**Visit note: assay laboratory, reagent dispensing**

The customer fills microplates by hand pipette and loses a morning to each screen. They want an eight-channel microplate reagent dispenser for the bench. We expect 500 a year for six years, at a works cost of about 2,500 euros.

**Work**
- Doses from 50 nL to 50 µL, set by the user. At 1 µL, the eight channels should agree within 5 %.
- A 96-well plate with 50 µL in every well takes at most 20 s under the tips.
- Plates have the standard 127.76 x 85.48 mm footprint and 96, 384 or 1536 wells (pitch 9, 4.5 or 2.25 mm). They are 8 to 45 mm tall.
- If someone enters the wrong plate height, the tips may press on the plate with 10 N at most.
- 250 mL of reagent on board. Some of it is costly, so the lines may hold no more than 1.5 mL.

**Place**
- The bench space is 450 mm wide and 550 mm deep, under a shelf at 250 mm. Everything must fit there, reagent included.
- One person carries it to the store: 11 kg at most.
- Room at 10 to 40 °C. Reagents are watery; cleaning is with water and 70 % ethanol.
- Whatever touches reagent and comes off by hand goes into the autoclave at 121 °C.

**Safety**
- 100 to 240 V through a standard C13 lead; IEC 61010-1 applies.
- If the power fails, no channel may run on, the head may not drop and no pressure may stay in the system.
- Liquid from a knocked plate must not reach live parts.
- It must not dose while fingers can reach the tips, or when there is nothing to catch the priming liquid.

---

## One nozzle for a range of 1 to 1000

The smallest and largest doses differ by a factor of 1000, so I settle the metering first.

| Metering | At the brief's limits | Verdict |
|---|---|---|
| Peristaltic, 0.8 mm bore | rollers 10 mm apart move 0.5 mm² x 10 mm = 5 µL each, 100 times the least dose | out |
| Eight 250 µL syringes, 60 mm stroke | 50 nL is 0.012 mm of stroke; eight precision syringes strain the cost | out |
| One pressurised bottle, eight timed valves | the dose is a time | chosen |

At 0.7 bar the jet leaves at √(2 x 70,000/1000) = 11.8 m/s. With a flow coefficient of 0.62, a 0.1 mm orifice passes 58 µL/s. So 50 nL takes 0.86 ms and 50 µL takes 0.86 s. A 0.05 mm orifice would need 12 x 3.4 = 41 s for the 96-well plate. At 0.2 mm, 50 nL would last only 0.2 ms, too short to time a moving plunger.

## Valves that fit a 9 mm pitch

The valves stand in 7 mm bores, which leaves 2 mm of metal between them. Each has a stainless 316 sleeve, a core and plunger of magnetic stainless 430, and a ruby ball on a sapphire seat. The ball lifts 0.2 mm. That opens about 50 times the orifice's area, so the nozzle alone meters. A spring, estimated at 0.6 N, shuts the valve when the current stops.

A 120 ohm coil takes 4.8 W at 24 V, or 38 W for eight. I use 24 V only to lift the plunger and then hold at 5 V: 0.2 W each.

The feed hose meets the centre of a round manifold, and eight outlets lie on one circle, so no channel is favoured there. Bores stay small: 1.6 mm in the feed hose, 0.8 mm in the branches.

## The plate runs, the head barely moves

If the head ran over a still plate, the fast axis would carry the lift, its motor and the reagent hoses. I move the plate instead. A carrier 140 mm long with 152.5 mm of travel sweeps 292.5 mm, inside a base 355 mm wide.

A toothed belt moves it 40 mm a turn. A screw of 1 mm lead would need 99 turns across a 96-well plate, 6.6 s at 15 turns a second, and would use up most of the time in hand. The 0.1 N m motor pulls 0.1/0.00637 = 15.7 N at its full 0.8 A; the controller holds it to 0.4 A and so to 7.9 N.

The nest is 128.4 x 86.2 mm, so a nominal plate has up to 0.7 mm of play, too much for wells at 2.25 mm. A sprung arm pushes it into the opposite locators. A fixed pin holds the arm open at the loading end.

Eight tips fill 96, 384 and 1536 wells in one, two and four passes. Four passes need 6.75 mm of row shift; the guide gives 8 mm.

The head rides on two 8 mm rods with ball bushes 45 mm long. The farthest tip is 135 mm in front of the rods, so 0.01 mm of play over a bush becomes 0.03 mm there. The arm only rests on its nut. If the tips meet a plate, the nut runs on and the plate bears just the weight of head and arm. Both screws have 1 mm lead and lock themselves: the thread's slope is 1/(π x 5.35) = 0.06, and acetal on steel has a friction of 0.1 or more.

## Under a 250 mm shelf

A bottle on the 220 mm hood would reach 354 mm, so it stands on the bench at the front left. A hinged cover 179 mm long would also hit the shelf; this one slides back into the hood.

## Pressure, power failure and spills

One diaphragm pump, two changeover valves and a vent valve serve the bottle. With all three valves energised the pump fills it. At rest the changeover valves lead the bottle back through the pump's flaps, which can hold some pressure. So the vent valve, open without current, lets the air straight out into the rear box, whose 14 mm hole round the air port is open to the room. If the pump runs with only the vent valve energised and the dosing valves open, it draws reagent back out of the lines. A relief valve opens at 1 bar. The bottle's nearly flat floor is then its most loaded part, at about 0.75 x 0.1 x (34.2/3.3)² = 8 MPa; PP yields at about 30 MPa. The cap's 2.4 mm top carries 0.75 x 0.1 x (25.4/2.4)² = 8.4 MPa, plus the gasket's squeeze. Neither sum covers creep at 40 °C after autoclaving, so both pieces need a long pressure test before release. A 0.2 µm filter keeps liquid out of the pump.

Two gutters drain into the priming channel, and a 2.5 mm kerb rings each opening in the base. The supply hangs under the deck with its terminals down, and the floor has drain holes. Magnets on the cover and the priming vessel work switches that must both close before a valve fires.

## A stiff deck in a light box

The rails and the belt and shift motors share one 4.76 mm steel deck, under the rear half only: 340 x 179.5 mm, 2.3 kg before openings. Carried forward on both sides of the priming channel, to the chassis's front edge, it would add 94 x 266 x 4.76 mm³ or 0.9 kg, most of the 1.4 kg in hand. Pins set both rails square. The chassis under it is 1.52 mm sheet.

## Pieces and processes

| Pieces | Material | Process, and what it asks |
|---|---|---|
| Hood, base | ABS V0 | injection moulding; draft, slides for front windows and grooves |
| Cover; vessel, cap | PC; PP | injection moulding; even walls |
| Bottle | PP | blow moulding; round corners, coarse thread |
| Chassis, floor | steel DC01 | turret punching, chassis then bent; standard tools |
| Rear box, small brackets | steel DC01 | laser, bend |
| Slot guard | stainless 304 | laser, bend |
| Deck, motor bracket, tie plate | mild steel S235 | laser, bracket also bent |
| Head, tip plate, carrier, lift foot, lift arm, air block | aluminium 6061-T6 | milling; round inside corners |
| Locking arm, nuts, cover guides | acetal | milling |
| Valve bodies; cores, plungers | stainless 316; 430 | turning |
| Manifold; its inlet | PP | milling; turning |

Thermoforming would be cheaper to tool for the housing, but can't form its solid bosses and ribs. Whether some 3,000 sets carry the moulds, the costing must show.

I buy the motors, ball guides, rods, bushes, belt, pump, air valves, supply, inlet, display, coils, nozzles, ruby balls and seals.

## Order of assembly

1. Inlet, earth stud and air unit go onto the chassis.
2. Supply, guides, motors, belt and lift tower go onto the deck, and the deck onto the chassis.
3. The base goes over them, then the carrier.
4. Each valve core is pressed in until the stroke gauges 0.2 mm, then welded. The valves go into the head, and the head onto its rods.
5. The hood follows with display, keys and cover.
6. The floor, with the controller already plugged in, closes the bottom; then comes the rear box.
7. Vessel, bottle and its two hoses are fitted, and each valve is calibrated by weighing water.

## Check against the brief

| Target | Verdict |
|---|---|
| 50 nL to 50 µL | 0.86 ms to 0.86 s by calculation; least dose to be tested |
| Channels within 5 % | to be tested |
| 96 x 50 µL in 20 s | 10.3 s of dosing plus eleven short moves; to be timed |
| Plates 8 to 45 mm | met: tips reach 6.5 to 57.5 mm above the nest |
| 1536 wells | all in reach: 151.6 of 152.5 mm travel, 6.75 of 8 mm shift; the jets' aim to be tested |
| Press at most 10 N | downwards about 6 N (0.6 kg head and arm), to be weighed; sideways 7.9 N by calculation: at its full 0.8 A the belt motor would push a plate against the tips with 15.7 N, so the controller holds it to 0.4 A, or 15.7 x 0.4/0.8 = 7.9 N. The row shift's screw could push with roughly 60 N (0.3 of 0.8 A gives 0.037 N m; 2π x 0.037/0.001 = 232 N, a quarter of it left after friction), so rows shift only with the head at its top, above the tallest plate, which costs time on 384 and 1536 wells. The knock of a moving carrier is to be tested |
| 250 mL on board | met: about 280 mL to the shoulder |
| Lines at most 1.5 mL | estimated 1.2 mL; to be measured |
| 450 x 550 x 250 mm | met without the screen: about 380 x 472 x 220 mm with bottle, vessel and air hose; 128 mm remain behind the rear wall for the mains plug |
| 11 kg | estimated 9.6 kg without the screen; to be weighed with it |
| 10 to 40 °C | to be tested |
| Cleaning with water and 70 % ethanol | not shown: ethanol can craze stressed ABS and PC, so assembled hoods, bases and covers must pass a wiping test |
| Autoclave at 121 °C | PP, silicone and FEP suit it; to be tested |
| Power failure | dosing valves spring shut, screws lock, and the vent valve opens the bottle to the room past the pump's flaps, which could hold pressure back; venting time to be tested |
| No dosing while fingers can reach the tips | missed: the switch stops dosing with the cover back, but the shut cover guards the head only from above |
| No dosing with nothing to catch the liquid | switch on the vessel; to be tested |
| 100 to 240 V, C13 lead | met: supply for 100 to 240 V, C14 inlet for 250 V |
| Spills, IEC 61010-1 | to be tested |
| 2,500 euros | not costed; one pump for eight channels, plain steppers and standard punch tools serve it |

Weak spots:
- Fingers can reach the tips under the shut cover, from the front and the sides. A screen there is still missing. It must enclose the plate's whole path and open without touching the shelf, with a switch that stops dosing when it is opened; its weight comes out of the 1.4 kg in hand.
- The valves stay in the head and can only be flushed. Their 430 steel resists corrosion less well than 316, so they need a rinse after use. If a soak in the customer's reagents still pits them, the steel must change.
- With all eight valves open, water runs through the 1 mm dip tube at 0.59 m/s. That alone takes 32 x 0.001 x 0.59 x 0.123/0.001² = 2,300 Pa, or 0.02 bar, which calibration must remove.
- The last 1536-well column lies 1 mm from the end stop, so the controller slows the carrier down there.
- The filter leaves up to 8 mL in the bottle, over five times what the lines may hold. This stays open: the bottle's floor needs a sump that the filter reaches down into, unless the customer accepts the loss.

I haven't yet worked the screen into the model that follows, and it holds up the release. The three drive settings (belt current, row shift, slowing at the last column) belong in the controller's program and must be there before the first plate runs.

design.py (build123d, millimetres) builds the pieces and their assembly, and ends with product, the parts list, where each made piece names the folder of its shop programs. Its other words: bodies: what moves as one, the first standing still; joins: how the copies of a body hold; joints: a tree, each at 0 in the pose drawn; stops: copies that meet at the end of a range; couples: gears, screws, belts and cables; followers: pushed along until they touch; springs: their two ends; cables: drawn only; order: each copy with the way it comes from, and how far; show: about six seconds of the product at work; in_place: wound, tied or threaded where it sits; yearly: how many are made in a year; spec: the ratings, loads, sizes and flows of such a product. Part 1 of 3:

FILE: design.py
"""Eight-channel microplate reagent dispenser, 50 nL to 50 µL."""
from functools import cache
from math import cos, radians, sin, tan

from build123d import *


X, Y, Z = Vector(1, 0, 0), Vector(0, 1, 0), Vector(0, 0, 1)
CUT = Mode.SUBTRACT
PITCH = {2.5: 0.45, 3: 0.5, 4: 0.7, 5: 0.8, 6: 1}
THIN, SHEET, STRIP, HEAVY, PLATE = 1.21, 1.52, 1.9, 2.66, 4.76  # stock gauges
PIN_SEAT, CLINCH_HOLE = 3.98, 4.2  # for pressed dowels and M3 clinch nuts
ROD_SEAT, BUSH_SEAT = 8.03, 15.03  # slip fits

# Base and hood
WALL = 3
WIDTH, DEPTH, BOW, BASE_Z, TOP, BASE_DRAFT = 355, 330, 8, 3, 80, 1.5
SKIRT_Y, SKIRT_Z = 56, 58
TIP_X = -16  # the line of the tips, the channel and the vessel
CHANNEL_W, CHANNEL_END, CHANNEL_Z, LEDGE_Y, LEDGE_Z = 66, 133, 54, 9, 62
GUTTERS = [(-162, -54, 21, 122), (23, 161, 21, 122)]
OPENINGS = [(-147, 147, 148, 301), (140, 153, 148, 162), (140, 151, 183, 205), (-110, -70, 283, 313)]  # drives, release pin, pulley, shift motor
KERB_T, KERB_H, SPRUE = 1.6, 2.5, Vector(0, 311, TOP)  # a kerb keeps spills out of the openings
TAB_Y, TAB_W, TAB_T = (12, 45), 1.5, 2  # the vessel's tabs run in grooves of the channel
TRANSPORT_X, TRANSPORT_DEPTH = -66, 5  # the transport screw reaches through the carrier into this socket
HOOD_W, HOOD_FRONT, HOOD_REAR, HOOD_DRAFT, HOOD_R = 338, 143, 324, 3, 7
CROWN = [(HOOD_FRONT, 215.5), (235, 220), (HOOD_REAR, 213)]
SLOPE = 24
CONSOLE = Plane((99.5, 224, 178.5), X, (0, -sin(radians(SLOPE)), cos(radians(SLOPE))))
BAY = [(-120, 70), (-120, 137), (-130, 137), (-130, 208.5), (-9, 208.5), (-9, 199), (-47.5, 199), (-47.5, 70)]
SLOT = (-43, 156, 94.5)
HOOD_SCREW_H, BRACKET_HOLE = 10, 11
BRACKETS = [Location((HOOD_W / 2 - WALL, 172, TOP)), Location((WALL - HOOD_W / 2, 172, TOP), 180),
            *(Location((x, HOOD_REAR - WALL, TOP), 90) for x in (-45, 45))]  # the rear pair
BASE_SCREWS = [(b * Pos(-BRACKET_HOLE, 0, 0)).position for b in BRACKETS]
HOOD_SCREW = Rot(0, -HOOD_DRAFT, 0) * Pos(WALL, 0, HOOD_SCREW_H) * Rot(0, 90, 0)

# Keypad and display, about the console's middle
KEYPAD_W, KEYPAD_L, KEY_BOARD_T, SPACER_T, FOIL, EMBOSS = 99, 157, 0.8, 0.2, 0.254, 0.25  # the overlay is 10 mil film
KEY_STACK = KEY_BOARD_T + SPACER_T + FOIL
DOME_D, DOME_H, DOME_T, KEY_TRAVEL = 8, SPACER_T + EMBOSS, 0.1, 0.35
WINDOW_W, WINDOW_L, WINDOW_V = 74, 56, 28.5
DISPLAY = (82, 66, 5)
SOFT_KEYS = [(15 * i, -10.5) for i in range(-2, 3)]
OK_KEY, ARROW_REACH, RUN_KEYS = (-5.5, -44), 13, [(30.5, -35.5), (30.5, -53.5)]
KEYS = [*SOFT_KEYS, *RUN_KEYS, OK_KEY, *((OK_KEY[0] + ARROW_REACH * u, OK_KEY[1] + ARROW_REACH * v) for u, v in ((1, 0), (0, 1), (-1, 0), (0, -1)))]
KEY_PLUG_V = -70

# Head cover
COVER_X, COVER_Y, COVER_TOP, COVER_T = (-128.5, -13), (20, 199), 207, 3.5
COVER_EDGE_Z, COVER_SKIRT_Z, COVER_LUG_Z, COVER_LUG = 200, 191, 188, 7
LIP_Y, COVER_TRAVEL = 36, 113.8
SHUT_OFF = 3  # lean of the faces that run on into the mould's parting
COVER_MAGNET, COVER_GATE = (-24, 185, 200.5), Vector(sum(COVER_X) / 2, COVER_Y[1], COVER_TOP - COVER_T)
GUIDE_Y, GUIDE_H, GUIDE_SCREW_Y, PAD_Y = (153, 296), 15, (200, 285), 172
LEFT_GUIDE, RIGHT_GUIDE = (-134.5, 183), (-7, 190)  # line of screws, underside
GUIDE_PLAY, PAD_D, PAD_H, PAD_X = (0.1, 0.1), 8, 10, -3.9  # the pad holds the cover against the left guide

# Chassis, deck and rear box
FLOOR_Z, CHASSIS_W, CHASSIS_Y, FLANGE = 4, 344, (44, 322), 14
REAR, FLOOR_TOP = CHASSIS_Y[1], FLOOR_Z + SHEET
FLANGE_END, REAR_FLANGE, RELIEF = 292, 128, (2, 4)
MOTOR_NOTCH = (3, 46)  # in the top flange, so that the belt motor can slide out to tension its belt
FLOOR_W, FLOOR_FRONT, FLOOR_DRAINS = 337, 24, [(-90, 190), (0, 150), (140, 190)]
DECK_Z = 70
DECK_LOW = DECK_Z - PLATE
DECK_SCREWS, FLOOR_SCREWS = ([(x, y) for x in (-163.5, 163.5) for y in rows] for rows in ((147, 283), (80, 260)))
CABLE_WAY, CABLE_WAY_D, DECK_EARTH = (-20, 265), 38, (25, 285)
VENT, VENT_PITCH, VENT_COUNT, VENT_AT = 3.5, 6, (42, 7), (186, 34)
FEET = [(x, y) for x in (-158, 158) for y in (56, 290)]
BOX_X, BOX_BACK, BOX_Z, BOX_R = (-80, 118), 372, (8, 78), 13
BOX_SCREWS = [(x, z) for x in (BOX_X[0] - 9, BOX_X[1] + 9) for z in (20, 44)]
INLET, INLET_CUT, GROMMET, EARTH, PARK = (148, 35), (27.5, 47.5), (-8, 46), (85, 50), (-145, 50)  # x, z on the rear wall
SUPPLY = (55, 220)  # hangs under the deck, terminals down
SUPPLY_SCREWS = [(SUPPLY[0] + x, SUPPLY[1]) for x in (-27.5, 27.5)]
BOARD, BOARD_SIZE, STANDOFF = (-85, 269), (150, 100), 8
BOARD_HOLES = [(x, y) for x in (-70, 70) for y in (-45, 45)]
BOARD_Z = FLOOR_Z + STANDOFF
PORTS = {"usb": (-56, 14, 13, 5.5), "serial": (-26, 32, 14, 6.3)}  # x on the board, cut-out, height
SERIAL_HOLES = [(PORTS["serial"][0] + x, 45) for x in (-12.5, 12.5)]
HEADERS = {"power": (64, -28), "x motor": (38, -42), "y motor": (10, -42), "z motor": (-18, -42), "head": (-52, -42),
           "display": (-68, -12), "keys": (-68, 20), "pump": (68, -8), "air a": (68, 4), "air b": (68, 16), "gauge": (52, 27), "vent": (56, 10),
           "x home": (6, 43), "y home": (18, 43), "z home": (30, 43), "cover": (42, 43), "vessel": (54, 43)}
PUMP, AIR_VALVES, AIR_BLOCK = (84, 32), [(12, 32), (34, 32)], (-54, 44)  # x, z on the rear wall
GALLERY_Y, AIR_BLOCK_L, AIR_PORTS, AIR_BLOCK_HOLES, VENT_PORT = 19, 46, (-14, 0, 14), (-7, 7), 7
AIR_SCREWS = [*((PUMP[0] + x, PUMP[1]) for x in (-18, 18)), *((x, z + k) for x, z in AIR_VALVES for k in (-10, 10)),
              *((AIR_BLOCK[0] + x, AIR_BLOCK[1]) for x in AIR_BLOCK_HOLES)]

# Carrier, about the middle of the nest's floor
NEST = Vector(83, 68.5, 87)
NEST_L, NEST_W = 128.4, 86.2  # SBS nest
SBS_L, SBS_W, SBS_R, SBS_H = 127.76, 85.48, 3.18, 10.4  # SBS plate, low profile
CARRIER_L, CARRIER_W, CARRIER_T, POST_H, LEAD_IN, ARM_W = 140, 95, 4, 5, 1, 24
CARRIER_HOLES = [(-33, -32), (-33, 31)]  # tapped; the rear one takes the transport screw
TRANSPORT = (TRANSPORT_X, NEST.Y + CARRIER_HOLES[1][1])
LOCK, LOCK_OPEN, LOCK_T, LOCK_TAIL = Vector(59, 54.5, 0), 10, 6, (10, 33)
LOCK_OVER = 6  # degrees that the arm can go past a nominal plate, to reach the smallest
LOCK_SPRING_Y, LOCK_SPRING_Z, LOCK_SPRING_SEAT = 14, 2.6, 7
LOCK_SPRING_D, LOCK_WIRE, LOCK_SPRING_L = 3, 0.4, 12.3
GUARD_Y, GUARD_X, GUARD_SCREWS = 150, (-41, 139), (-32, 49, 130)

# Drives, all
BLOCK_L, BLOCK_W, BLOCK_H, BLOCK_THREAD, RAIL_W = 34.7, 27, 13, 3.5, 12  # 12 mm ball guide
DATUM_W, DATUM_H = 3, 1.5  # carrier and lift foot each have a ledge that bears on the side of their guide blocks
BLOCK_HOLES = [(x, y) for y in (-10, 10) for x in (-7.5, 7.5)]
MOTOR_HOLES = [(x, y) for x in (-13, 13) for y in (-13, 13)]  # NEMA 14
X_BLOCK, X_RAIL, X_RAIL_L, X_RAIL_HOLES, X_TRAVEL = (123, 166), 47.5, 195, (-87.5, -37.5, 37.5, 87.5), (-152.5, 0)
BELT_Y, BELT_Z, BELT_T, PULLEY_R, PULLEY_X, IDLER_X, BELT_FEED = 194, 81, 1.4, 5.7, 140, -53, 40
CLAMP_Y = BELT_Y - PULLEY_R - BELT_T
CLAMP_HOLES, TAKE_UP = (-5, 5), (-4, 1)
LIFT = Vector(-90, 172, DECK_Z + BLOCK_H)
Y_RAIL, Y_RAIL_L, Y_RAIL_HOLES, Y_BLOCKS, Y_TRAVEL = Vector(-128, 215, DECK_Z), 100, (-37.5, -12.5, 12.5, 37.5), (-25, 25), 4
Y_NUT, Y_NUT_H, Y_SCREW_Z, Y_MOTOR, Y_BRACKET_HOLES = 218, 14, 100, 283, [(-10, 12), (10, 12)]
FOOT_T, FOOT_REAR, SINK, ROD_X, ROD_L, ROD_DEPTH = 10, 82, 3, (-19, 19), 107, 7
LEAD_Y, LEAD, NUT_PIN_X, NUT_HOLES, Y_SCREW_L, Z_SCREW_L = 20, 1, 18, (-8, 8), 75, 95
ARM_Z, ARM_H, BUSH_L, BUSH_DEPTH, Z_TRAVEL = 162, 30, 45, 28, (-50, 1)
Z_NUT_H = ARM_Z + Z_TRAVEL[0] - LIFT.Z - FOOT_T
# Each rail is pushed against its two stop pins before it is screwed down, which sets the two square to each other
STOP_PINS = [*((X_BLOCK[0] + t + s * (BLOCK_L / 2 + 2), X_BLOCK[1] + RAIL_W / 2 + 2) for t, s in zip(X_TRAVEL, (-1, 1))),
             *((Y_RAIL.X - RAIL_W / 2 - 2, Y_RAIL.Y + y + s * (BLOCK_L / 2 + Y_TRAVEL + 2)) for y, s in zip(Y_BLOCKS, (-1, 1)))]
LOCK_AT = Pos(NEST + LOCK) * Rot(0, 0, LOCK_OPEN)
LOCK_PIN = (LOCK_AT * Pos(LOCK_TAIL[0] + 2, LOCK_TAIL[1])).position
SENSOR_H, SENSOR_NOSE, SENSOR_GAP, SENSOR_POST = 5, 13, 0.5, 15  # carrier and foot come head-on to their sensors, and stop at this gap
X_HOME = (X_BLOCK[0] - ARM_W / 2 + X_TRAVEL[0] - SENSOR_GAP - SENSOR_NOSE, X_BLOCK[1])
Y_HOME = (-112, LIFT.Y + FOOT_REAR + Y_TRAVEL + SENSOR_GAP + SENSOR_NOSE)
Z_HOME, VESSEL_SENSOR = 45, (TIP_X, 151)
Z_SENSOR_POST = 4  # keeps the steel tie plate out of the field of the lift's sensor

# Head, about the middle of the row of valves, on its underside
HEAD = Vector(TIP_X, NEST.Y + (SBS_W - NEST_W) / 2, 153)  # over the middle of the located plate
HEAD_X, HEAD_W, HEAD_H, WING_X = (-51, 5), 85, 20, -94
TIPS = [9 * (3.5 - i) for i in range(8)]  # pitch 9
VALVE_D, VALVE_H, SLEEVE_D, BORE, NOSE, SLEEVE_TOP = 7, 18.5, 4.2, 3, 7.5, 12.5
SEAT_Z, PLUNGER_Z, STROKE, SPRING_SEAT = -5.5, (-5.3, 7), 0.2, 2
ORIFICE, NOZZLE_SEAT, SEAT_D, BALL_D, BALL_Z = 0.1, 2.5, 0.8, 1.5, SEAT_Z + 0.63
ROOF_HOLE, GLAND, COLLAR_Z = 3.1, (18.8, 19.7), HEAD_H + 0.2  # an O-ring seals each valve's inlet in the head's roof
VALVE_SPRING_D, VALVE_WIRE, VALVE_SPRING_L = 1.8, 0.2, PLUNGER_Z[1] + STROKE - SPRING_SEAT
TUBE_D, TUBE_BORE, FEED_D, FEED_SEAT = 2, 0.8, 3.2, 3.1
BRANCH_BARB, FEED_BARB, AIR_BARB = (0.5, 1.15, 1.35, 3.5), (1, 2, 2.4, 6), (1.5, 2.7, 3.1, 6)  # bore, stem, crest and length, for hose of 0.8, 1.6 and 2.5 bore
TIP_PLATE_T, LID_T, TIP_SCREWS, LID_SCREW = 6, 1.5, [(-8, y) for y in (-39, 39)], (-44, 39)
DRIVER, DRIVER_SIZE, DRIVER_HOLES = (-26, 0, 12), (34, 66), (-24, 24)
DRIVER_ROOM = (-45, -2.5, -35.5, 35.5, 0, DRIVER[2] + 3, 3.5)
COIL_PLUGS, HEAD_PLUG, LAMP_PLUG = [(13, 7.5 * (i - 3.5)) for i in range(8)], (-7, -10), (-12, 20)  # on the driver
HEAD_SCREWS, HEAD_SCREW_Z, MOUNT_T = (-87, -52), 15.5, 8
LAMP, LABEL, CLIP, CLIP_GAP = (-37, 6.5), (-15, 9.5), (-67, -41, 18), 2.8
CABLE_X, CABLE_SLOT = -36, (6, 5.7)  # the cable is laid in with its plug on, and the tip plate pinches its sleeve
MANIFOLD = Pos(-48, -14, 31) * Rot(0, 0, 35) * Rot(0, 68, 0)
MANIFOLD_T, CHAMBER_D, CHAMBER_H, BRANCH_R, BRANCH_SEAT = 6, 12, 2.5, 4.5, 2
BRANCH_HOLES = [(BRANCH_R * X).rotate(Axis.Z, 101 + 45 * k) for k in (0, -1, 1, -2, 2, -3, 3, -4)]

# Priming vessel and bottle
VESSEL_W, VESSEL_Y, VESSEL_Z, VESSEL_T, SPOUT_Y, SPOUT_Z, SPIGOT = 65.4, -22, (54.5, 80), 2, -26, 42, 8
VESSEL_END = CHANNEL_END - 0.8  # the vessel stops on the ledges' front ends, which leaves room behind it for its gate's vestige
VESSEL_MAGNET, RING_H = (0, 124, 69), 5
DRAIN, PLUG_IN, PLUG_GRIP = (12.7, 9.5, 24), 9, 5
BOTTLE = Pos(-157.5, -62, 0) * Rot(0, 0, 18)
BOTTLE_D, BOTTLE_T, NECK_D, RIM_D, NECK_PITCH, THREAD_Z, RUN_OUT = 75, 3.3, 53, 50, 3, (105, 111), 1.5
PUSH_UP = 1  # more than the floor bulges under pressure, so that the bottle doesn't rock
CAP_Z, CAP_STEP, CAP_TOP, CAP_T, CAP_PORT, CAP_BOSS = 94, 119, 134, 2.4, 11.5, 6
GASKET_D, GASKET_T, SQUEEZE = 44, 3.5, 0.6
BOTTLE_H, CAP_TURN = CAP_TOP - CAP_T - GASKET_T + SQUEEZE, 360 * (THREAD_Z[1] - THREAD_Z[0] + RUN_OUT) / NECK_PITCH
LUER_MOUTH, LUER_TIP, LUER_TAPER, LUER_SEAT, LUER_COLLAR, LUER_LEAD, PORT_H = 4.3, 3.96, 0.06, 6, 2.1, 5, 9  # Luer lock, ISO 80369-7
DIP_L, DIP_SEAT = 123, 2.5


def rect(x0, x1, y0, y1, r=0, mode=Mode.ADD):
    with Locations(((x0 + x1) / 2, (y0 + y1) / 2)):
        RectangleRounded(x1 - x0, y1 - y0, r, mode=mode) if r else Rectangle(x1 - x0, y1 - y0, mode=mode)


def block(x0, x1, y0, y1, z0, z1, r=0, taper=0, mode=Mode.ADD):
    """Extrudes a rectangle with corners r from z0 to z1."""
    with BuildSketch(Plane.XY.offset(z0)) as sketch:
        rect(x0, x1, y0, y1, r)
    return extrude(sketch.sketch, z1 - z0, taper=taper, mode=mode)


def aim(point, way=Z):
    return Location(Plane(tuple(Vector(point)), z_dir=way))


def pegs(points, d, length, way=Z, taper=0, mode=Mode.ADD):
    """Round bosses that run from the points along way."""
    with Locations(*(aim(p, way) for p in points)):
        size = (Align.CENTER, Align.CENTER, Align.MIN)
        if taper:
            Cone(d / 2, d / 2 - length * tan(radians(taper)), length, align=size, mode=mode)
        else:
            Cylinder(d / 2, length, align=size, mode=mode)


def holes(points, d, depth, way=Z, taper=0):
    pegs(points, d, depth, way, taper, CUT)


def tapped(points, d, depth, way=Z):
    """Blind threads, drilled three pitches deeper."""
    holes(points, d, depth, way)
    holes(points, d - PITCH[d], depth + 3 * PITCH[d], way)


def level(points, z):
    return [(p[0], p[1], z) for p in map(tuple, points)]


def turned(*profile):
    """A round piece from its (radius, z) outline."""
    with BuildPart() as piece:
        with BuildSketch(Plane.XZ):
            Polygon(*profile, align=None)
        revolve()
    return piece.part


def sleeve(outer, inner, z0, z1):
    return turned((inner / 2, z0), (outer / 2, z0), (outer / 2, z1), (inner / 2, z1))


def barb(z, bore, stem, crest, length):
    """The outline of a hose barb that rises from z, from its root round to its bore."""
    neck, tip = z + 0.6 * length, z + length
    return (stem / 2, z), (stem / 2, neck), (crest / 2, neck), (crest / 2, neck + 0.2), (stem / 2 - 0.1, tip), (bore / 2, tip)


def folded(plane, t, *middle):
    """The section of sheet of thickness t, folded along its middle line with an inside radius of t."""
    with BuildSketch(plane) as section:
        with BuildLine():
            FilletPolyline(*middle, radius=1.5 * t)
        trace(line_width=t)
    return section.sketch


def perforated(w, h, hole, pitch, count, t):
    """A slab of w x h with a grid of square holes."""
    square = Wire.make_rect(hole, hole)
    grid = [square.moved(place) for place in GridLocations(pitch, pitch, *count).local_locations]
    return Solid.extrude(Face(Wire.make_rect(w, h), grid), t * Z)


def corner(sketch, *points):
    return [sketch.vertices().sort_by_distance(Vector(p))[0] for p in points]


# ---------------------------------------------------------------- housing

@cache
def base_body(inset):
    """The base as a solid, or with inset = WALL the room under it."""
    w, top = WIDTH / 2 - inset, TOP - inset
    with BuildPart() as body:
        with BuildSketch(Plane.XY.offset(BASE_Z)):
            with BuildLine():
                ThreePointArc((-w, BOW + inset), (0, inset), (w, BOW + inset))
                Polyline((w, BOW + inset), (w, DEPTH - inset), (-w, DEPTH - inset), (-w, BOW + inset))
            make_face()
        extrude(amount=top - BASE_Z, taper=BASE_DRAFT)
        fillet(body.edges().group_by(Axis.Z)[-1].sort_by(Axis.Y)[0], 12 - inset)
        fillet([e for e in body.edges() if e.center().Z > BASE_Z + 1 and (abs(e.center().X) > w - 5 or e.center().Y > DEPTH - 10)], 5 - inset)
        half = CHANNEL_W / 2 + inset
        block(TIP_X - half, TIP_X + half, -20, CHANNEL_END + inset, LEDGE_Z - inset, TOP + 1, 6 + inset, -1, CUT)
        block(TIP_X - half + 3.5, TIP_X + half - 3.5, -20, CHANNEL_END - 3.5 + inset, CHANNEL_Z - inset, LEDGE_Z - inset, 4 + inset, -1, CUT)
        block(TIP_X - half + 0.2, TIP_X + half - 0.2, -20, LEDGE_Y + inset, CHANNEL_Z - inset, LEDGE_Z - inset, 0, -1, CUT)
        for x0, x1, y0, y1 in GUTTERS:  # spill gutters round two islands
            g = inset / 2
            block(x0 + 2 - g, x1 - 2 + g, y0 + 2 - g, y1 - 2 + g, top - 2.5, top, 9 + g, -40, CUT)
            block(x0 + 6 + g, x1 - 6 - g, y0 + 6 + g, y1 - 6 - g, top - 2.5, top - 0.5, 6.5 - g, 40)
    return body.part


@cache
def base_room():
    with BuildPart() as room:
        add(base_body(WALL))
        holes(level(BASE_SCREWS, DECK_Z), 8.5, 8, taper=-1)  # spacers down to the deck
        holes(level([TRANSPORT], TOP - TRANSPORT_DEPTH - WALL), 8, 8, taper=-1)  # boss under the socket
        block(TIP_X - CHANNEL_W / 2 - 4, TIP_X + CHANNEL_W / 2 + 4, -20, TAB_Y[1] + 4, LEDGE_Z - WALL, TOP, 2, -1, CUT)  # backs the grooves
        for side in (-1, 1):  # ribs that stand on the chassis
            for y in (50, 105):
                x0, x1 = sorted((side * 163, side * 176))
                block(x0, x1, y - 0.8, y + 0.8, DECK_LOW, TOP, 0, -0.5, CUT)
    return room.part


@cache
def base_skirt():
    """What is open below the skirt, at both sides and the rear."""
    with BuildPart() as cut:
        with BuildSketch(Plane.YZ) as side:
            Polygon((SKIRT_Y - 1, BASE_Z - 1), (DEPTH + 60, BASE_Z - 1), (DEPTH + 60, SKIRT_Z), (SKIRT_Y + 2, SKIRT_Z), align=None)
            fillet(corner(side, (SKIRT_Y, SKIRT_Z)), 5)
        extrude(amount=WIDTH / 2 + 60, both=True)
        block(-100, 100, 0, 200, 0, TOP, mode=CUT)  # the channel hangs lower
    return cut.part


@cache
def base_grooves():
    """The room for the vessel's tabs, open to the front."""
    with BuildPart() as grooves:
        with BuildSketch(Plane.XZ.offset(-TAB_Y[1] - 1)):
            for s in (-1, 1):
                rect(*sorted(TIP_X + s * (VESSEL_W / 2 + x) for x in (0, TAB_W + 0.3)), LEDGE_Z, LEDGE_Z + TAB_T + 0.2)
        extrude(amount=80, taper=-0.5)
    return grooves.part


def make_base():
    with BuildPart() as base:
        add(base_body(0))
        add(base_room(), mode=CUT)
        add(base_skirt(), mode=CUT)
        add(base_grooves(), mode=CUT)
        for x0, x1, y0, y1 in OPENINGS:
            block(x0 - KERB_T, x1 + KERB_T, y0 - KERB_T, y1 + KERB_T, TOP, TOP + KERB_H, 3 + KERB_T, 1)
        pegs([SPRUE], 6, KERB_H, taper=5)  # stub of the sprue
        for opening in OPENINGS:
            block(*opening, TOP - WALL, TOP + KERB_H, 3, -1, CUT)
        holes(level(BASE_SCREWS, DECK_Z), 4.5, TOP - DECK_Z, taper=-0.5)
        holes(level([TRANSPORT], TOP - 0.5 - TRANSPORT_DEPTH), 3.2, TRANSPORT_DEPTH + 1, taper=-1)
        for x0, x1 in ((-58, -48), (16, 27)):  # both gutters drain into the channel
            block(x0, x1, 112, 116, TOP - 1.5, TOP, 0, -20, CUT)
        for s in (-1, 1):  # beads that grip the vessel's skirt where its rear wall stiffens it
            x = TIP_X + s * (VESSEL_W / 2 + 1.05)
            block(x - 1.5, x + 1.5, 122, 126, LEDGE_Z, LEDGE_Z + 6, 1.4, 0.5)
    return base.part


@cache
def hood_body(inset):
    """The hood as a solid, or with inset = WALL the room under it."""
    with BuildPart() as body:
        block(inset - HOOD_W / 2, HOOD_W / 2 - inset, HOOD_FRONT + inset, HOOD_REAR - inset, TOP, 230, 0, HOOD_DRAFT)
        with BuildSketch(Plane.YZ):
            with BuildLine():
                crown = ThreePointArc(*((y, z - inset) for y, z in CROWN))
                Polyline(crown @ 1, (HOOD_REAR, 240), (HOOD_FRONT, 240), crown @ 0)
            make_face()
        extrude(amount=HOOD_W, both=True, mode=CUT)
        with BuildSketch(CONSOLE.location * Pos(-80.5 - inset, 0, -inset) * Rot(0, 0, -5.5) * Rot(90, 0, 0)) as scoop:
            Polygon((0, 0), (200, 0), (200, 100), (-21, 100), align=None)
            fillet(corner(scoop, (0, 0)), 18 + inset)
        extrude(amount=160, both=True, mode=CUT)
        fillet([e for e in body.edges() if e.center().Z > TOP + 1 and creased(body.part, e)], HOOD_R - inset)
    return body.part


def creased(solid, edge):
    a, b = [f.normal_at(edge @ 0.5) for f in solid.faces() if any(e.is_same(edge) for e in f.edges())]
    return a.dot(b) < 0.999


def console_well(w, length, v, depth, r):
    """A recess in the console whose walls stand in the line of draw."""
    run = depth * tan(radians(SLOPE))
    floor = CONSOLE.location * Pos(0, v - run / 2, -depth)
    with BuildPart() as well:
        for rise, draft in ((0, 0), (12, 0.5)):
            with BuildSketch(Pos(0, 0, rise) * floor):
                RectangleRounded(w + draft, length + run + draft, r + draft / 2)
        loft()
    return well.part


@cache
def hood_room():
    with BuildPart() as room:
        add(hood_body(WALL))
        add(console_well(KEYPAD_W + 5, KEYPAD_L + 4, 0, WALL + 1, 5), mode=CUT)
        add(console_well(DISPLAY[0] + 6, DISPLAY[1] + 6, WINDOW_V + 0.5, 8.7, 3.5), mode=CUT)
        for x, z in (LEFT_GUIDE, RIGHT_GUIDE):  # bosses for the cover's guides
            seats = [(x, y, z + GUIDE_H) for y in GUIDE_SCREW_Y]
            holes(seats, 6, 25, taper=-0.5)
            pegs(seats, 2.4, 213.5 - z - GUIDE_H, taper=0.5)
        for x in (-114, -20):  # ribs that hold the cover down
            block(x - 0.8, x + 0.8, GUIDE_Y[0] + 3, GUIDE_Y[1], COVER_TOP + 0.3, 220, 0, -0.5, CUT)
        block(SLOT[0] - 3.2, SLOT[0] - 1.2, HOOD_FRONT, HOOD_FRONT + 8, TOP + KERB_H + 1, 200, 0, -0.5, CUT)  # rib behind the post
    return room.part


@cache
def hood_bay():
    with BuildPart() as bay:
        with BuildSketch(Plane.XZ.offset(-HOOD_FRONT - 12)) as window:
            Polygon(*BAY, align=None)
            fillet(corner(window, BAY[3]), 10)
            rect(*SLOT[:2], BAY[0][1], SLOT[2])
        extrude(amount=70)
    return bay.part


def hood_shell():
    with BuildPart() as hood:
        add(hood_body(0))
        add(hood_room(), mode=CUT)
        add(hood_bay(), mode=CUT)
        add(console_well(KEYPAD_W + 0.6, KEYPAD_L + 0.6, 0, KEY_STACK, 3.3), mode=CUT)
        add(console_well(DISPLAY[0] + 1, DISPLAY[1] + 1, WINDOW_V, KEY_STACK + DISPLAY[2], 1), mode=CUT)
        add(console_well(36, 8, WINDOW_V, 9, 2), mode=CUT)  # for the display's cable
        add(console_well(30, 10, KEY_PLUG_V, 5, 2), mode=CUT)  # for the keypad's plug
    return hood.part


def make_hood():
    with BuildPart() as hood:
        add(hood_shell())
        with Locations(*(b * HOOD_SCREW for b in BRACKETS)):
            Cylinder(1.7, 8, mode=CUT)
    return hood.part


def make_hood_bracket():
    lean, t = tan(radians(HOOD_DRAFT)), STRIP
    with BuildPart() as bracket:
        extrude(folded(Plane.XZ, t, (-17, t / 2), (-t / 2 - lean * t / 2, t / 2), (-t / 2 - lean * 16, 16)), 7, both=True)
        holes([(-BRACKET_HOLE, 0, 0)], 4.5, t)
        with Locations(HOOD_SCREW):
            Cylinder(CLINCH_HOLE / 2, 12, mode=CUT)
    return bracket.part


def key_shapes():
    with BuildSketch() as keys:
        with Locations(*SOFT_KEYS):
            RectangleRounded(13, 10, 1.5)
        with Locations(*RUN_KEYS):
            Circle(7.5)
        with Locations(OK_KEY):
            RectangleRounded(14, 13, 1.5)
            with PolarLocations(ARROW_REACH, 4):
                RegularPolygon(9, 3)
        fillet([v for f in keys.faces() if len(f.edges()) == 3 for v in f.vertices()], 1.5)
    return keys.sketch


@cache
def keypad_face(drop):
    """All that lies under the overlay's top face, lowered by drop."""
    with BuildPart() as face:
        block(-KEYPAD_W / 2 - 10, KEYPAD_W / 2 + 10, -KEYPAD_L / 2 - 10, KEYPAD_L / 2 + 10, -10, FOIL - drop)
        for key in key_shapes().faces():
            extrude(key.moved(Pos(0, 0, FOIL - drop)), EMBOSS, Z, taper=55)
    return face.part


def panel(t):
    with BuildPart() as sheet:
        block(-KEYPAD_W / 2, KEYPAD_W / 2, -KEYPAD_L / 2, KEYPAD_L / 2, 0, t, 3)
        block(-WINDOW_W / 2, WINDOW_W / 2, WINDOW_V - WINDOW_L / 2, WINDOW_V + WINDOW_L / 2, 0, t, 1.5, mode=CUT)
    return sheet.part


def make_keypad():
    with BuildPart() as keypad:
        add(keypad_face(0))
        add(keypad_face(FOIL), mode=CUT)
        add(panel(2), mode=Mode.INTERSECT)
    return keypad.part


def make_key_spacer():
    """Clear foil that runs unbroken over the display as its window, and leaves the overlay free to sink round each group of keys."""
    with BuildPart() as spacer:
        with BuildSketch():
            RectangleRounded(KEYPAD_W, KEYPAD_L, 3)
            rect(-40, 40, -21, -3, 3, CUT)
            rect(OK_KEY[0] - 23, RUN_KEYS[0][0] + 10, OK_KEY[1] - 23, -24, 8, CUT)
            rect(OK_KEY[0] - 10, OK_KEY[0] + 10, -25, -20, mode=CUT)
        extrude(amount=SPACER_T)
    return spacer.part


def make_key_board():  # carries the contacts of each dome
    return panel(KEY_BOARD_T)


@cache
def cover_body(inset, draft=1):
    """The cover as a solid, or with inset = COVER_T the room under it, whose greater draft thins the walls toward the rim."""
    rim = inset - (COVER_TOP - inset - COVER_LUG_Z) * (tan(radians(draft)) - tan(radians(1)))
    with BuildPart() as body:
        block(COVER_X[0] + rim, COVER_X[1] - rim, COVER_Y[0] + rim, COVER_Y[1] + 10 * inset, COVER_LUG_Z, COVER_TOP - inset, 0, draft)
        fillet(body.edges().group_by(Axis.Z)[-1].sort_by(Axis.X)[0], 9 - inset)
        if not inset:
            fillet([e for e in body.edges() if e.center().Z > COVER_LUG_Z + 1 and creased(body.part, e) and e.center().Y < COVER_Y[1] - 1], 1.2)
    return body.part


@cache
def cover_underside():
    """The room under the cover and below its stepped rim."""
    with BuildPart() as room:
        add(cover_body(COVER_T, SHUT_OFF))
        with BuildSketch(Plane.XZ) as front:
            Polygon((COVER_X[0] + 8 - (COVER_EDGE_Z - 170) * tan(radians(SHUT_OFF)), 170), (30, 170), (30, COVER_EDGE_Z), (COVER_X[0] + 8, COVER_EDGE_Z), align=None)
            fillet(corner(front, (COVER_X[0], COVER_EDGE_Z)), 4)
        extrude(amount=240, both=True)
        block(-170, 30, -20, COVER_Y[1] - COVER_LUG, COVER_SKIRT_Z, 170, 0, -SHUT_OFF)  # leaves the stop lug
        holes([COVER_MAGNET], 9, 5)
        pegs([COVER_MAGNET], 6.2, 3)
    return room.part


def make_cover():
    with BuildPart() as cover:
        add(cover_body(0))
        add(cover_underside(), mode=CUT)
        x, y, z = COVER_GATE
        block(x - 4, x + 4, y - 1, y, z, z + 2.2, 0, 1)  # land of the gate
        with BuildSketch(Plane.XY.offset(COVER_TOP)):  # finger lip
            rect(-118, -42, LIP_Y - 3, LIP_Y)
        with BuildSketch(Plane.XY.offset(COVER_TOP + 4.5)):
            rect(-115, -45, LIP_Y - 2, LIP_Y - 0.2)
        loft()
    return cover.part


def make_left_guide():
    (x, z), wall = LEFT_GUIDE, COVER_X[0] - GUIDE_PLAY[0] - LEFT_GUIDE[0]
    with BuildPart() as guide:
        block(-4.5, 11.5, *GUIDE_Y, 0, GUIDE_H)
        block(wall, 12, *GUIDE_Y, COVER_SKIRT_Z - z, GUIDE_H, mode=CUT)
        block(wall, 20, COVER_Y[1] - COVER_LUG, 320, COVER_LUG_Z - z, GUIDE_H, mode=CUT)
        holes([(wall + 1, COVER_Y[1] - COVER_LUG + 1, COVER_LUG_Z - z)], 4, GUIDE_H)
        holes([(0, y, 0) for y in GUIDE_SCREW_Y], 3.2, GUIDE_H)
    return guide.part


def make_right_guide():
    x, z = RIGHT_GUIDE
    with BuildPart() as guide:
        block(-10, 4.5, *GUIDE_Y, 0, GUIDE_H)
        block(-11, COVER_X[1] + GUIDE_PLAY[1] - x, *GUIDE_Y, COVER_EDGE_Z - z, GUIDE_H, mode=CUT)
        holes([(PAD_X, PAD_Y, GUIDE_H)], PAD_D - 0.5, PAD_H, -Z)  # grips the drag pad's foot
        holes([(0, y, 0) for y in GUIDE_SCREW_Y], 3.2, GUIDE_H)
        holes([(-2, COVER_MAGNET[1], 0)], 2.3, GUIDE_H)
    return guide.part


def make_drag_pad():
    with BuildPart() as pad:
        pegs([(0, 0, 0)], PAD_D, PAD_H)
    return pad.part


# ---------------------------------------------------------------- frame

def make_chassis():  # both sides and the rear in one strip
    t, w, (slot, deep) = SHEET, CHASSIS_W / 2, RELIEF
    low, high, side, back = FLOOR_TOP + t / 2, DECK_LOW - t / 2, w - t / 2, REAR - t / 2
    with BuildPart() as chassis:
        extrude(folded(Plane.XY.offset(FLOOR_TOP), t, (-side, FLANGE_END), (-side, back), (side, back), (side, FLANGE_END)), DECK_LOW - FLOOR_TOP, Z)
        for z in (FLOOR_TOP, DECK_LOW - deep):
            block(-w, w, FLANGE_END, FLANGE_END + slot, z, z + deep, mode=CUT)
        block(-REAR_FLANGE - slot, REAR_FLANGE + slot, REAR - t, REAR, DECK_LOW - deep, DECK_LOW, mode=CUT)
        extrude(folded(Plane.YZ, t, (back, DECK_LOW - deep), (back, high), (REAR - FLANGE, high)), REAR_FLANGE, both=True)
        for s in (-1, 1):
            section = folded(Plane.XZ.offset(-FLANGE_END), t, (s * (w - FLANGE), high), (s * side, high), (s * side, low), (s * (w - FLANGE), low))
            extrude(section, FLANGE_END - CHASSIS_Y[0], -Y)
        block(w - FLANGE, w - FLANGE + MOTOR_NOTCH[0], BELT_Y - MOTOR_NOTCH[1] / 2, BELT_Y + MOTOR_NOTCH[1] / 2, DECK_LOW - t, DECK_LOW, mode=CUT)
        holes(level(DECK_SCREWS, DECK_LOW - t) + level(FLOOR_SCREWS, FLOOR_TOP), CLINCH_HOLE, t)
        for places, d in (([*BOX_SCREWS, PARK], CLINCH_HOLE), (AIR_SCREWS, 3.4), ([GROMMET], 12), ([EARTH], 4)):
            holes([(x, REAR, z) for x, z in places], d, t, -Y)
        with BuildSketch(Plane.XZ.offset(-REAR)):  # C14 inlet, USB-B and nine-pin D-sub
            with Locations(INLET):
                Rectangle(*INLET_CUT)
            for x, wide, tall, z in PORTS.values():
                with Locations((BOARD[0] + x, BOARD_Z + 1.6 + z)):
                    Rectangle(wide, tall)
        extrude(amount=t, mode=CUT)
        field = [n * VENT_PITCH + 2 for n in VENT_COUNT]
        with BuildSketch(Plane.YZ):
            with Locations(VENT_AT):
                Rectangle(*field)
        extrude(amount=w, both=True, mode=CUT)
    vents = perforated(*field, VENT, VENT_PITCH, VENT_COUNT, t)
    return chassis.part + [Plane.YZ.offset(x) * Pos(VENT_AT) * vents for x in (-w, w - t)]


def make_floor():  # comes off with the controller on it
    with BuildPart() as floor:
        block(-FLOOR_W / 2, FLOOR_W / 2, FLOOR_FRONT, REAR, 0, SHEET)
        holes(level(FLOOR_SCREWS, 0), 3.4, SHEET)
        holes(level(FLOOR_DRAINS, 0), 6, SHEET)
        holes([(BOARD[0] + x, BOARD[1] + y, 0) for x, y in BOARD_HOLES], CLINCH_HOLE, SHEET)
    return floor.part


def make_rear_box():
    t, (x0, x1), (z0, z1) = THIN, BOX_X, BOX_Z
    back, tab = BOX_BACK - t / 2, REAR + t / 2
    with BuildPart() as box:
        with BuildSketch(Plane.YZ.offset(x0)):
            with BuildLine():
                FilletPolyline((REAR + 3, z0 + t / 2), (back, z0 + t / 2), (back, z1 - t / 2), (DEPTH, z1 - t / 2), radius=(1.5 * t, BOX_R - t / 2))
            trace(line_width=t)
        extrude(amount=x1 - x0)
        for x, s in ((x0, 1), (x1, -1)):  # the ends fold forward, with a tab each
            mid = x + s * t / 2
            block(*sorted((x, x + s * 3 * t)), BOX_BACK - t, BOX_BACK, z0 + 3, z1 - BOX_R - 0.5, mode=CUT)
            extrude(folded(Plane.XY.offset(z0 + 4.5), t, (x + s * 3 * t, back), (mid, back), (mid, BOX_BACK - 10)), z1 - BOX_R - z0 - 6.5, Z)
            extrude(folded(Plane.XY.offset(14), t, (mid, REAR + 10), (mid, tab), (x - s * 14, tab)), 36, Z)
            with BuildSketch(Plane.YZ.offset(x)) as end:
                rect(REAR + 3.5, BOX_BACK - 4, z0 + t + 0.4, z1 - t - 0.4)
                fillet(corner(end, (BOX_BACK, z1)), BOX_R - 3)
                rect(REAR, DEPTH, SKIRT_Z - 1, z1, mode=CUT)
            extrude(amount=s * t)
        holes([(x, REAR, z) for x, z in BOX_SCREWS], 3.4, t, Y)
        holes([(x0, REAR + GALLERY_Y, AIR_BLOCK[1])], 14, t, X)  # air outlet
    return box.part


def deck_threads():
    """The deck's M3 holes."""
    return [*((x, GUARD_Y - 8) for x in GUARD_SCREWS), *((LIFT.X + x, Y_MOTOR + y) for x, y in Y_BRACKET_HOLES),
            X_HOME, Y_HOME, VESSEL_SENSOR, (IDLER_X, BELT_Y)]


def rail_screws():
    return [*((X_RAIL + x, X_BLOCK[1]) for x in X_RAIL_HOLES), *((Y_RAIL.X, Y_RAIL.Y + y) for y in Y_RAIL_HOLES)]


def make_deck():
    with BuildPart() as deck:
        with BuildSketch():
            rect(-170, 170, CHANNEL_END + 4.5, 317, 4)
            rect(LIFT.X - 19.5, LIFT.X + 19.5, LIFT.Y + LEAD_Y - 22.5, LIFT.Y + LEAD_Y + 22.5, 2.5, CUT)  # the lift's motor hangs here
            with Locations(CABLE_WAY):
                Circle(CABLE_WAY_D / 2, mode=CUT)
            with Locations((PULLEY_X + sum(TAKE_UP) / 2, BELT_Y)):  # the motor slides in to take the belt, and out to tension it
                SlotCenterToCenter(TAKE_UP[1] - TAKE_UP[0], 22.5, mode=CUT)
                with Locations(*MOTOR_HOLES):
                    SlotCenterToCenter(TAKE_UP[1] - TAKE_UP[0], 3.4, mode=CUT)
        extrude(amount=PLATE)
        holes(level(DECK_SCREWS + SUPPLY_SCREWS, 0), 3.4, PLATE)
        holes(level(rail_screws(), 0), 4.5, PLATE)
        holes(level(deck_threads(), 0), 3, PLATE)
        holes(level([*BASE_SCREWS, DECK_EARTH], 0), 4, PLATE)
        holes(level([*STOP_PINS, LOCK_PIN], 0), PIN_SEAT, PLATE)
    return deck.part


def make_slot_guard():
    t = THIN
    with BuildPart() as guard:
        extrude(folded(Plane.YZ.offset(GUARD_X[0]), t, (-12, t / 2), (-t / 2, t / 2), (-t / 2, NEST.Z - DECK_Z - 0.5)), GUARD_X[1] - GUARD_X[0], X)
        holes([(x, -8, 0) for x in GUARD_SCREWS], 3.4, t)
    return guard.part


def make_controller():
    with BuildPart() as board:
        with BuildSketch():
            RectangleRounded(*BOARD_SIZE, 2)
            with Locations(*BOARD_HOLES, *SERIAL_HOLES):
                Circle(1.6, mode=CUT)
        extrude(amount=1.6)
    return board.part


def make_air_block():  # joins bottle, changeover valves, gauge, relief valve and vent valve
    half = AIR_BLOCK_L / 2
    with BuildPart() as body:
        block(-half, half, 0, GALLERY_Y + 8, -8, 8)
        holes([(-half, GALLERY_Y, 0)], 4.2, AIR_BLOCK_L, X)
        for s in (-1, 1):
            holes([(s * half, GALLERY_Y, 0)], 5, 5.5, -s * X)
        holes([(x, GALLERY_Y, -8) for x in AIR_PORTS], 4.2, 8)
        holes([(x, GALLERY_Y, -8) for x in AIR_PORTS], 5, 5)
        holes([(VENT_PORT, GALLERY_Y, 0)], 4.2, 8)
        holes([(VENT_PORT, GALLERY_Y, 3)], 5, 5)
        tapped([(x, 0, 0) for x in AIR_BLOCK_HOLES], 3, 6, Y)
    return body.part


# ---------------------------------------------------------------- plate transport

def make_carrier():
    a, b, arm = CARRIER_L / 2, CARRIER_W / 2, X_BLOCK[0] - NEST.X
    left, right, end, lug = arm - ARM_W / 2, arm + ARM_W / 2, X_BLOCK[1] + BLOCK_W / 2 + DATUM_W - NEST.Y, LOCK.Y + 6.5
    with BuildPart() as carrier:
        with BuildSketch(Plane.XY.offset(-CARRIER_T - DATUM_H)) as plan:
            Polygon((-a, -b), (a, -b), (a, 38), (a - 4, 46), (a - 4, lug), (right, lug), (right, end), (left, end), (left, b), (-a, b), align=None)
            fillet(plan.vertices(), 3.5)
            rect(-27, 47, -37.5, 34.5, 5, CUT)
            with Locations(*CARRIER_HOLES):
                Circle(1.5, mode=CUT)
        extrude(amount=DATUM_H + CARRIER_T + POST_H)
        block(-a, a, -b, end - DATUM_W, -CARRIER_T - DATUM_H, -CARRIER_T, mode=CUT)  # leaves the datum ledge
        with BuildSketch():  # SBS nest, open to a gripper on all sides
            Rectangle(NEST_L, NEST_W)
            with Locations(*((x * NEST_L / 2, y * NEST_W / 2) for x, y in ((-1, -1), (1, -1), (-1, 1)))):
                Circle(2)
            rect(-47.5, 44, -b, 0)
            rect(-42, left, 0, b)
            rect(-a, a, -30, 30)
            rect(right, a, 0, lug + 10)
        extrude(amount=POST_H, mode=CUT)
        block(-NEST_L / 2, NEST_L / 2, -NEST_W / 2, NEST_W / 2, POST_H - LEAD_IN, POST_H, 0, -45, CUT)
        block(left - 1, right + 1, GUARD_Y - 5 - NEST.Y, GUARD_Y + 2 - NEST.Y, -CARRIER_T, 0, mode=CUT)  # passes over kerb and slot guard
        holes([(arm + x, X_BLOCK[1] - NEST.Y + y, -CARRIER_T) for x, y in BLOCK_HOLES], 3.4, CARRIER_T + POST_H)
        holes([LOCK], 3, CARRIER_T, -Z)
        holes([(right, LOCK.Y + LOCK_SPRING_Y, LOCK_SPRING_Z)], 3.2, LOCK_SPRING_SEAT, -X)
    return carrier.part


def make_locking_arm():
    """Drawn shut: the slanted finger lies on the plate's corner."""
    tail, reach = LOCK_TAIL
    with BuildPart() as arm:
        with BuildSketch() as plan:
            Polygon((-6.05, -9.5), (0.05, -9.5), (7.55, -17), (10.5, -17), (tail, reach + 3), (3, reach + 3), (-1, 19), (-1, 8), (-4.5, 4), (-6.2, -8), align=None)
            fillet(corner(plan, (10.5, -17), (tail, reach + 3), (3, reach + 3)), 1.5)
            fillet(corner(plan, (0, -9.5), (-1, 8)), 3.5)
            Circle(2.5, mode=CUT)
        extrude(amount=LOCK_T)
        holes([(-1, LOCK_SPRING_Y + 0.2, LOCK_SPRING_Z)], 3.6, 2, X)
    return arm.part


def make_pivot_bush():
    return turned((1.6, 0), (2.47, 0), (2.47, LOCK_T + 0.1), (4, LOCK_T + 0.1), (4, LOCK_T + 1), (1.6, LOCK_T + 1))


def make_belt_bracket():
    t, leg, low = STRIP, CLAMP_Y - X_BLOCK[1], BELT_Z - NEST.Z - POST_H
    with BuildPart() as bracket:
        extrude(folded(Plane.YZ, t, (5, t / 2), (leg - t / 2, t / 2), (leg - t / 2, low - 10)), ARM_W / 2, both=True)
        holes(level(BLOCK_HOLES[2:], 0), 3.4, t)
        holes([(0, leg, low + z) for z in CLAMP_HOLES], CLINCH_HOLE, t, -Y)
    return bracket.part


def make_idler_post():
    return turned((1.6, 0), (4.5, 0), (4.5, 5.5), (3.4, 5.5), (3.4, 6.5), (2.48, 6.5), (2.48, 15.2), (1.6, 15.2))


# ---------------------------------------------------------------- lift and row shift

def foot_screws():
    return [*((x, LEAD_Y + y) for x, y in MOTOR_HOLES), *((Y_RAIL.X - LIFT.X + x, Y_RAIL.Y - LIFT.Y + at + y) for at in Y_BLOCKS for y, x in BLOCK_HOLES)]


def make_lift_foot():
    datum = Y_RAIL.X - BLOCK_W / 2 - LIFT.X
    with BuildPart() as foot:
        block(datum - DATUM_W, 27, -10, FOOT_REAR, -DATUM_H, FOOT_T, 2)
        block(datum, 27, -10, FOOT_REAR, -DATUM_H, 0, mode=CUT)
        holes([(x, 0, FOOT_T) for x in ROD_X], ROD_SEAT, ROD_DEPTH, -Z)
        holes([(x, 0, 0) for x in ROD_X], 4.5, FOOT_T)
        holes([(0, LEAD_Y, 0)], 22.5, FOOT_T)
        holes([(NUT_PIN_X, LEAD_Y, 0)], PIN_SEAT, FOOT_T)
        holes(level(foot_screws(), 0), 3.4, FOOT_T)
        holes(level(foot_screws(), FOOT_T), 6, SINK, -Z)
        holes([(x, Y_NUT - LIFT.Y, 0) for x in NUT_HOLES], 3, FOOT_T)
    return foot.part


def make_lift_arm():
    front, (a, b) = HEAD.Y + HEAD_W / 2 - LIFT.Y, (HEAD.X + x - LIFT.X for x in HEAD_SCREWS)
    with BuildPart() as arm:
        with BuildSketch() as plan:
            SlotCenterToCenter(ROD_X[1] - ROD_X[0], 21)
            rect(-12, 12, 0, LEAD_Y + 11)
            rect(a + 9, b - 9, front, 0)
            rect(a - 7, b + 20, front, front + MOUNT_T)
            fillet(corner(plan, *((x, y) for x in (-12, 12) for y in (10.5, LEAD_Y + 11)), *((x, y) for x in (a + 9, b - 9) for y in (-10.5, front + MOUNT_T))), 5)
        extrude(amount=ARM_H)
        holes([(x, 0, 0) for x in ROD_X], BUSH_SEAT, BUSH_DEPTH)
        holes([(x, 0, 0) for x in ROD_X], 12, ARM_H)
        holes([(0, LEAD_Y, 0)], 7, ARM_H)
        holes([(x, front, HEAD.Z + HEAD_SCREW_Z - ARM_Z) for x in (a, b)], 3.4, MOUNT_T, Y)
    return arm.part


def make_lift_nut():
    """The arm only rests on it, so the tips press on what is under them with no more than the head's weight; a pin keeps it from turning."""
    with BuildPart() as nut:
        block(-7, NUT_PIN_X + 6, -7, 7, -Z_NUT_H, 0, 3)
        holes([(0, 0, 0)], 6, Z_NUT_H, -Z)
        holes([(NUT_PIN_X, 0, 0)], 4.2, Z_NUT_H, -Z)
    return nut.part


def make_shift_nut():
    with BuildPart() as nut:
        block(-12, 12, -6, 6, 0, Y_NUT_H, 2)
        holes([(x, 0, 0) for x in NUT_HOLES], 3.4, Y_NUT_H)
        holes([(0, -6, Y_SCREW_Z - LIFT.Z - FOOT_T)], 6, 12, Y)
    return nut.part


def make_tie_plate():
    with BuildPart() as plate:
        with BuildSketch() as plan:
            Polygon((-26, -8), (26, -8), (26, 8), (7, 20), (7, Z_HOME + 7), (-7, Z_HOME + 7), (-7, 20), (-26, 8), align=None)
            fillet(plan.vertices(), 4)
        extrude(amount=PLATE)
        holes([(x, 0, 0) for x in ROD_X], 4.5, PLATE)
        holes([(0, Z_HOME, 0)], 3, PLATE)
    return plate.part


def make_motor_bracket():
    t, axis = HEAVY, Y_SCREW_Z - DECK_Z
    with BuildPart() as bracket:
        extrude(folded(Plane.YZ, t, (20, t / 2), (-t / 2, t / 2), (-t / 2, axis + 19)), 19, both=True)
        holes([(0, 0, axis)], 22.5, t, -Y)
        holes([(x, 0, axis + z) for x, z in MOTOR_HOLES], 3.4, t, -Y)
        holes(level(Y_BRACKET_HOLES, 0), 3.4, t)
    return bracket.part

# ---------------------------------------------------------------- head and valves

def make_head():
    (left, right), w, (cx, cy, _) = HEAD_X, HEAD_W / 2, CLIP
    with BuildPart() as head:
        with BuildSketch() as plan:
            Polygon((right, -w), (right, w), (WING_X, w), (WING_X, -29), (-80, -29), (-80, -w), (cx - 4, -w), (cx - 4, -w - 3), (cx + 4, -w - 3), (cx + 4, -w), align=None)
            fillet(corner(plan, (right, -w), (right, w), (WING_X, -29), (-80, -29)), 3.5)
            fillet(corner(plan, (cx - 4, -w), (cx + 4, -w)), 2.5)
        extrude(amount=HEAD_H)
        block(WING_X, left, -w - 3, w, 0, 9, mode=CUT)
        block(WING_X, left - 14, -w - 3, w, 0, 11, mode=CUT)
        with BuildSketch(Plane.XY.offset(HEAD_H - 4)):  # bed of the feed tube, with two posts that pinch it
            rect(-81, -50, -w - 12, -10, 6)
            rect(WING_X - 5, -60, -w - 12, -29)
            rect(cx - 4, cx + 4, -w - 3, cy - CLIP_GAP / 2, mode=CUT)
            rect(cx - 4, cx + 4, cy + CLIP_GAP / 2, cy + 5, 1, CUT)
        extrude(amount=4, mode=CUT)
        block(*DRIVER_ROOM, mode=CUT)
        bosses = [(DRIVER[0], y, DRIVER[2]) for y in DRIVER_HOLES]
        pegs(bosses, 6, 3)
        tapped(bosses, 2.5, 5)
        holes([(0, y, 0) for y in TIPS], VALVE_D, VALVE_H)
        holes([(0, y, 0) for y in TIPS], ROOF_HOLE, HEAD_H)
        holes([(0, y, VALVE_H) for y in TIPS], ROOF_HOLE + 0.6, 0.3, taper=59)  # leads the O-rings in
        tapped(level([*TIP_SCREWS, LID_SCREW], 0), 2.5, 8)
        tapped([(x, w, HEAD_SCREW_Z) for x in HEAD_SCREWS], 3, 7, -Y)
        holes([(LAMP[0], -w, LAMP[1])], 5, 8, Y)
        block(CABLE_X - CABLE_SLOT[0] / 2, CABLE_X + CABLE_SLOT[0] / 2, w - 8, w, 0, CABLE_SLOT[1], mode=CUT)
    return head.part


def make_tip_plate():
    w = HEAD_W / 2 - 0.5
    with BuildPart() as plate:
        block(-48, 4, -w, w, -TIP_PLATE_T, 0, 2)
        block(-48, -13, -w, w, -TIP_PLATE_T, -LID_T, mode=CUT)
        with BuildSketch():  # a comb: each valve's nose stands in a slot
            with Locations(*((4, y) for y in TIPS)):
                SlotCenterToCenter(8, SLEEVE_D + 0.2)
        extrude(amount=-TIP_PLATE_T, mode=CUT)
        holes(level([*TIP_SCREWS, LID_SCREW], 0), 2.7, TIP_PLATE_T, -Z)
    return plate.part


def make_label():
    with BuildPart() as label:
        block(-12, 12, -7.75, 7.75, 0, 0.5, 2)
    return label.part


def make_valve_driver():
    with BuildPart() as board:
        with BuildSketch():
            RectangleRounded(*DRIVER_SIZE, 2)
            with Locations(*((0, y) for y in DRIVER_HOLES)):
                Circle(1.35, mode=CUT)
        extrude(amount=1.6)
    return board.part


def make_valve_body():  # pressure and spring push the nozzle onto its lip
    r, flange, seat = SLEEVE_D / 2, VALVE_D / 2 - 0.02, NOZZLE_SEAT / 2
    return turned((1, -NOSE), (1, -NOSE - 0.5), (r - 0.2, -NOSE - 0.5), (r, -NOSE - 0.3), (r, 0), (flange, 0), (flange, 1.5), (r, 1.5), (r, SLEEVE_TOP),
                  (BORE / 2, SLEEVE_TOP), (BORE / 2, SEAT_Z), (seat, SEAT_Z), (seat, -NOSE))


def make_valve_core():
    """The magnet's pole and the valve's inlet. It stands clear of the body's end, is pressed in until the stroke gauges right, and is then welded."""
    r, low, head, top, bore = BORE / 2 + 0.01, PLUNGER_Z[1] + STROKE, SLEEVE_TOP + 0.5, VALVE_H - 0.2, BRANCH_BARB[0] / 2
    collar = ROOF_HOLE / 2 - 0.05
    return turned((0.5, low), (r - 0.1, low), (r, low + 0.3), (r, head), (SLEEVE_D / 2, head), (SLEEVE_D / 2, top), (collar, top), (collar, GLAND[0]), (1, GLAND[0]),
                  (1, GLAND[1]), (collar, GLAND[1]), (collar, COLLAR_Z), *barb(COLLAR_Z, *BRANCH_BARB), (bore, top), (0.5, top))


def make_plunger(staked=True):  # its rim is staked round the ball
    (low, high), r, ball, rim = PLUNGER_Z, BORE / 2 - 0.04, BALL_D / 2, 0.12 * staked
    with BuildPart() as plunger:
        add(turned((0, BALL_Z + ball), (ball, BALL_Z + ball), (ball, low + 0.3), (ball - rim, low), (1.1 - rim / 2, low), (1.2, low + 0.3), (1.2, low + 4), (r, low + 4.5),
                   (r, high), (1, high), (1, SPRING_SEAT), (0.5, SPRING_SEAT), (0.5, low + 2), (0, low + 2)))
        holes([(-1.5, 0, low + 2.8)], 0.8, 3, X)
    return plunger.part
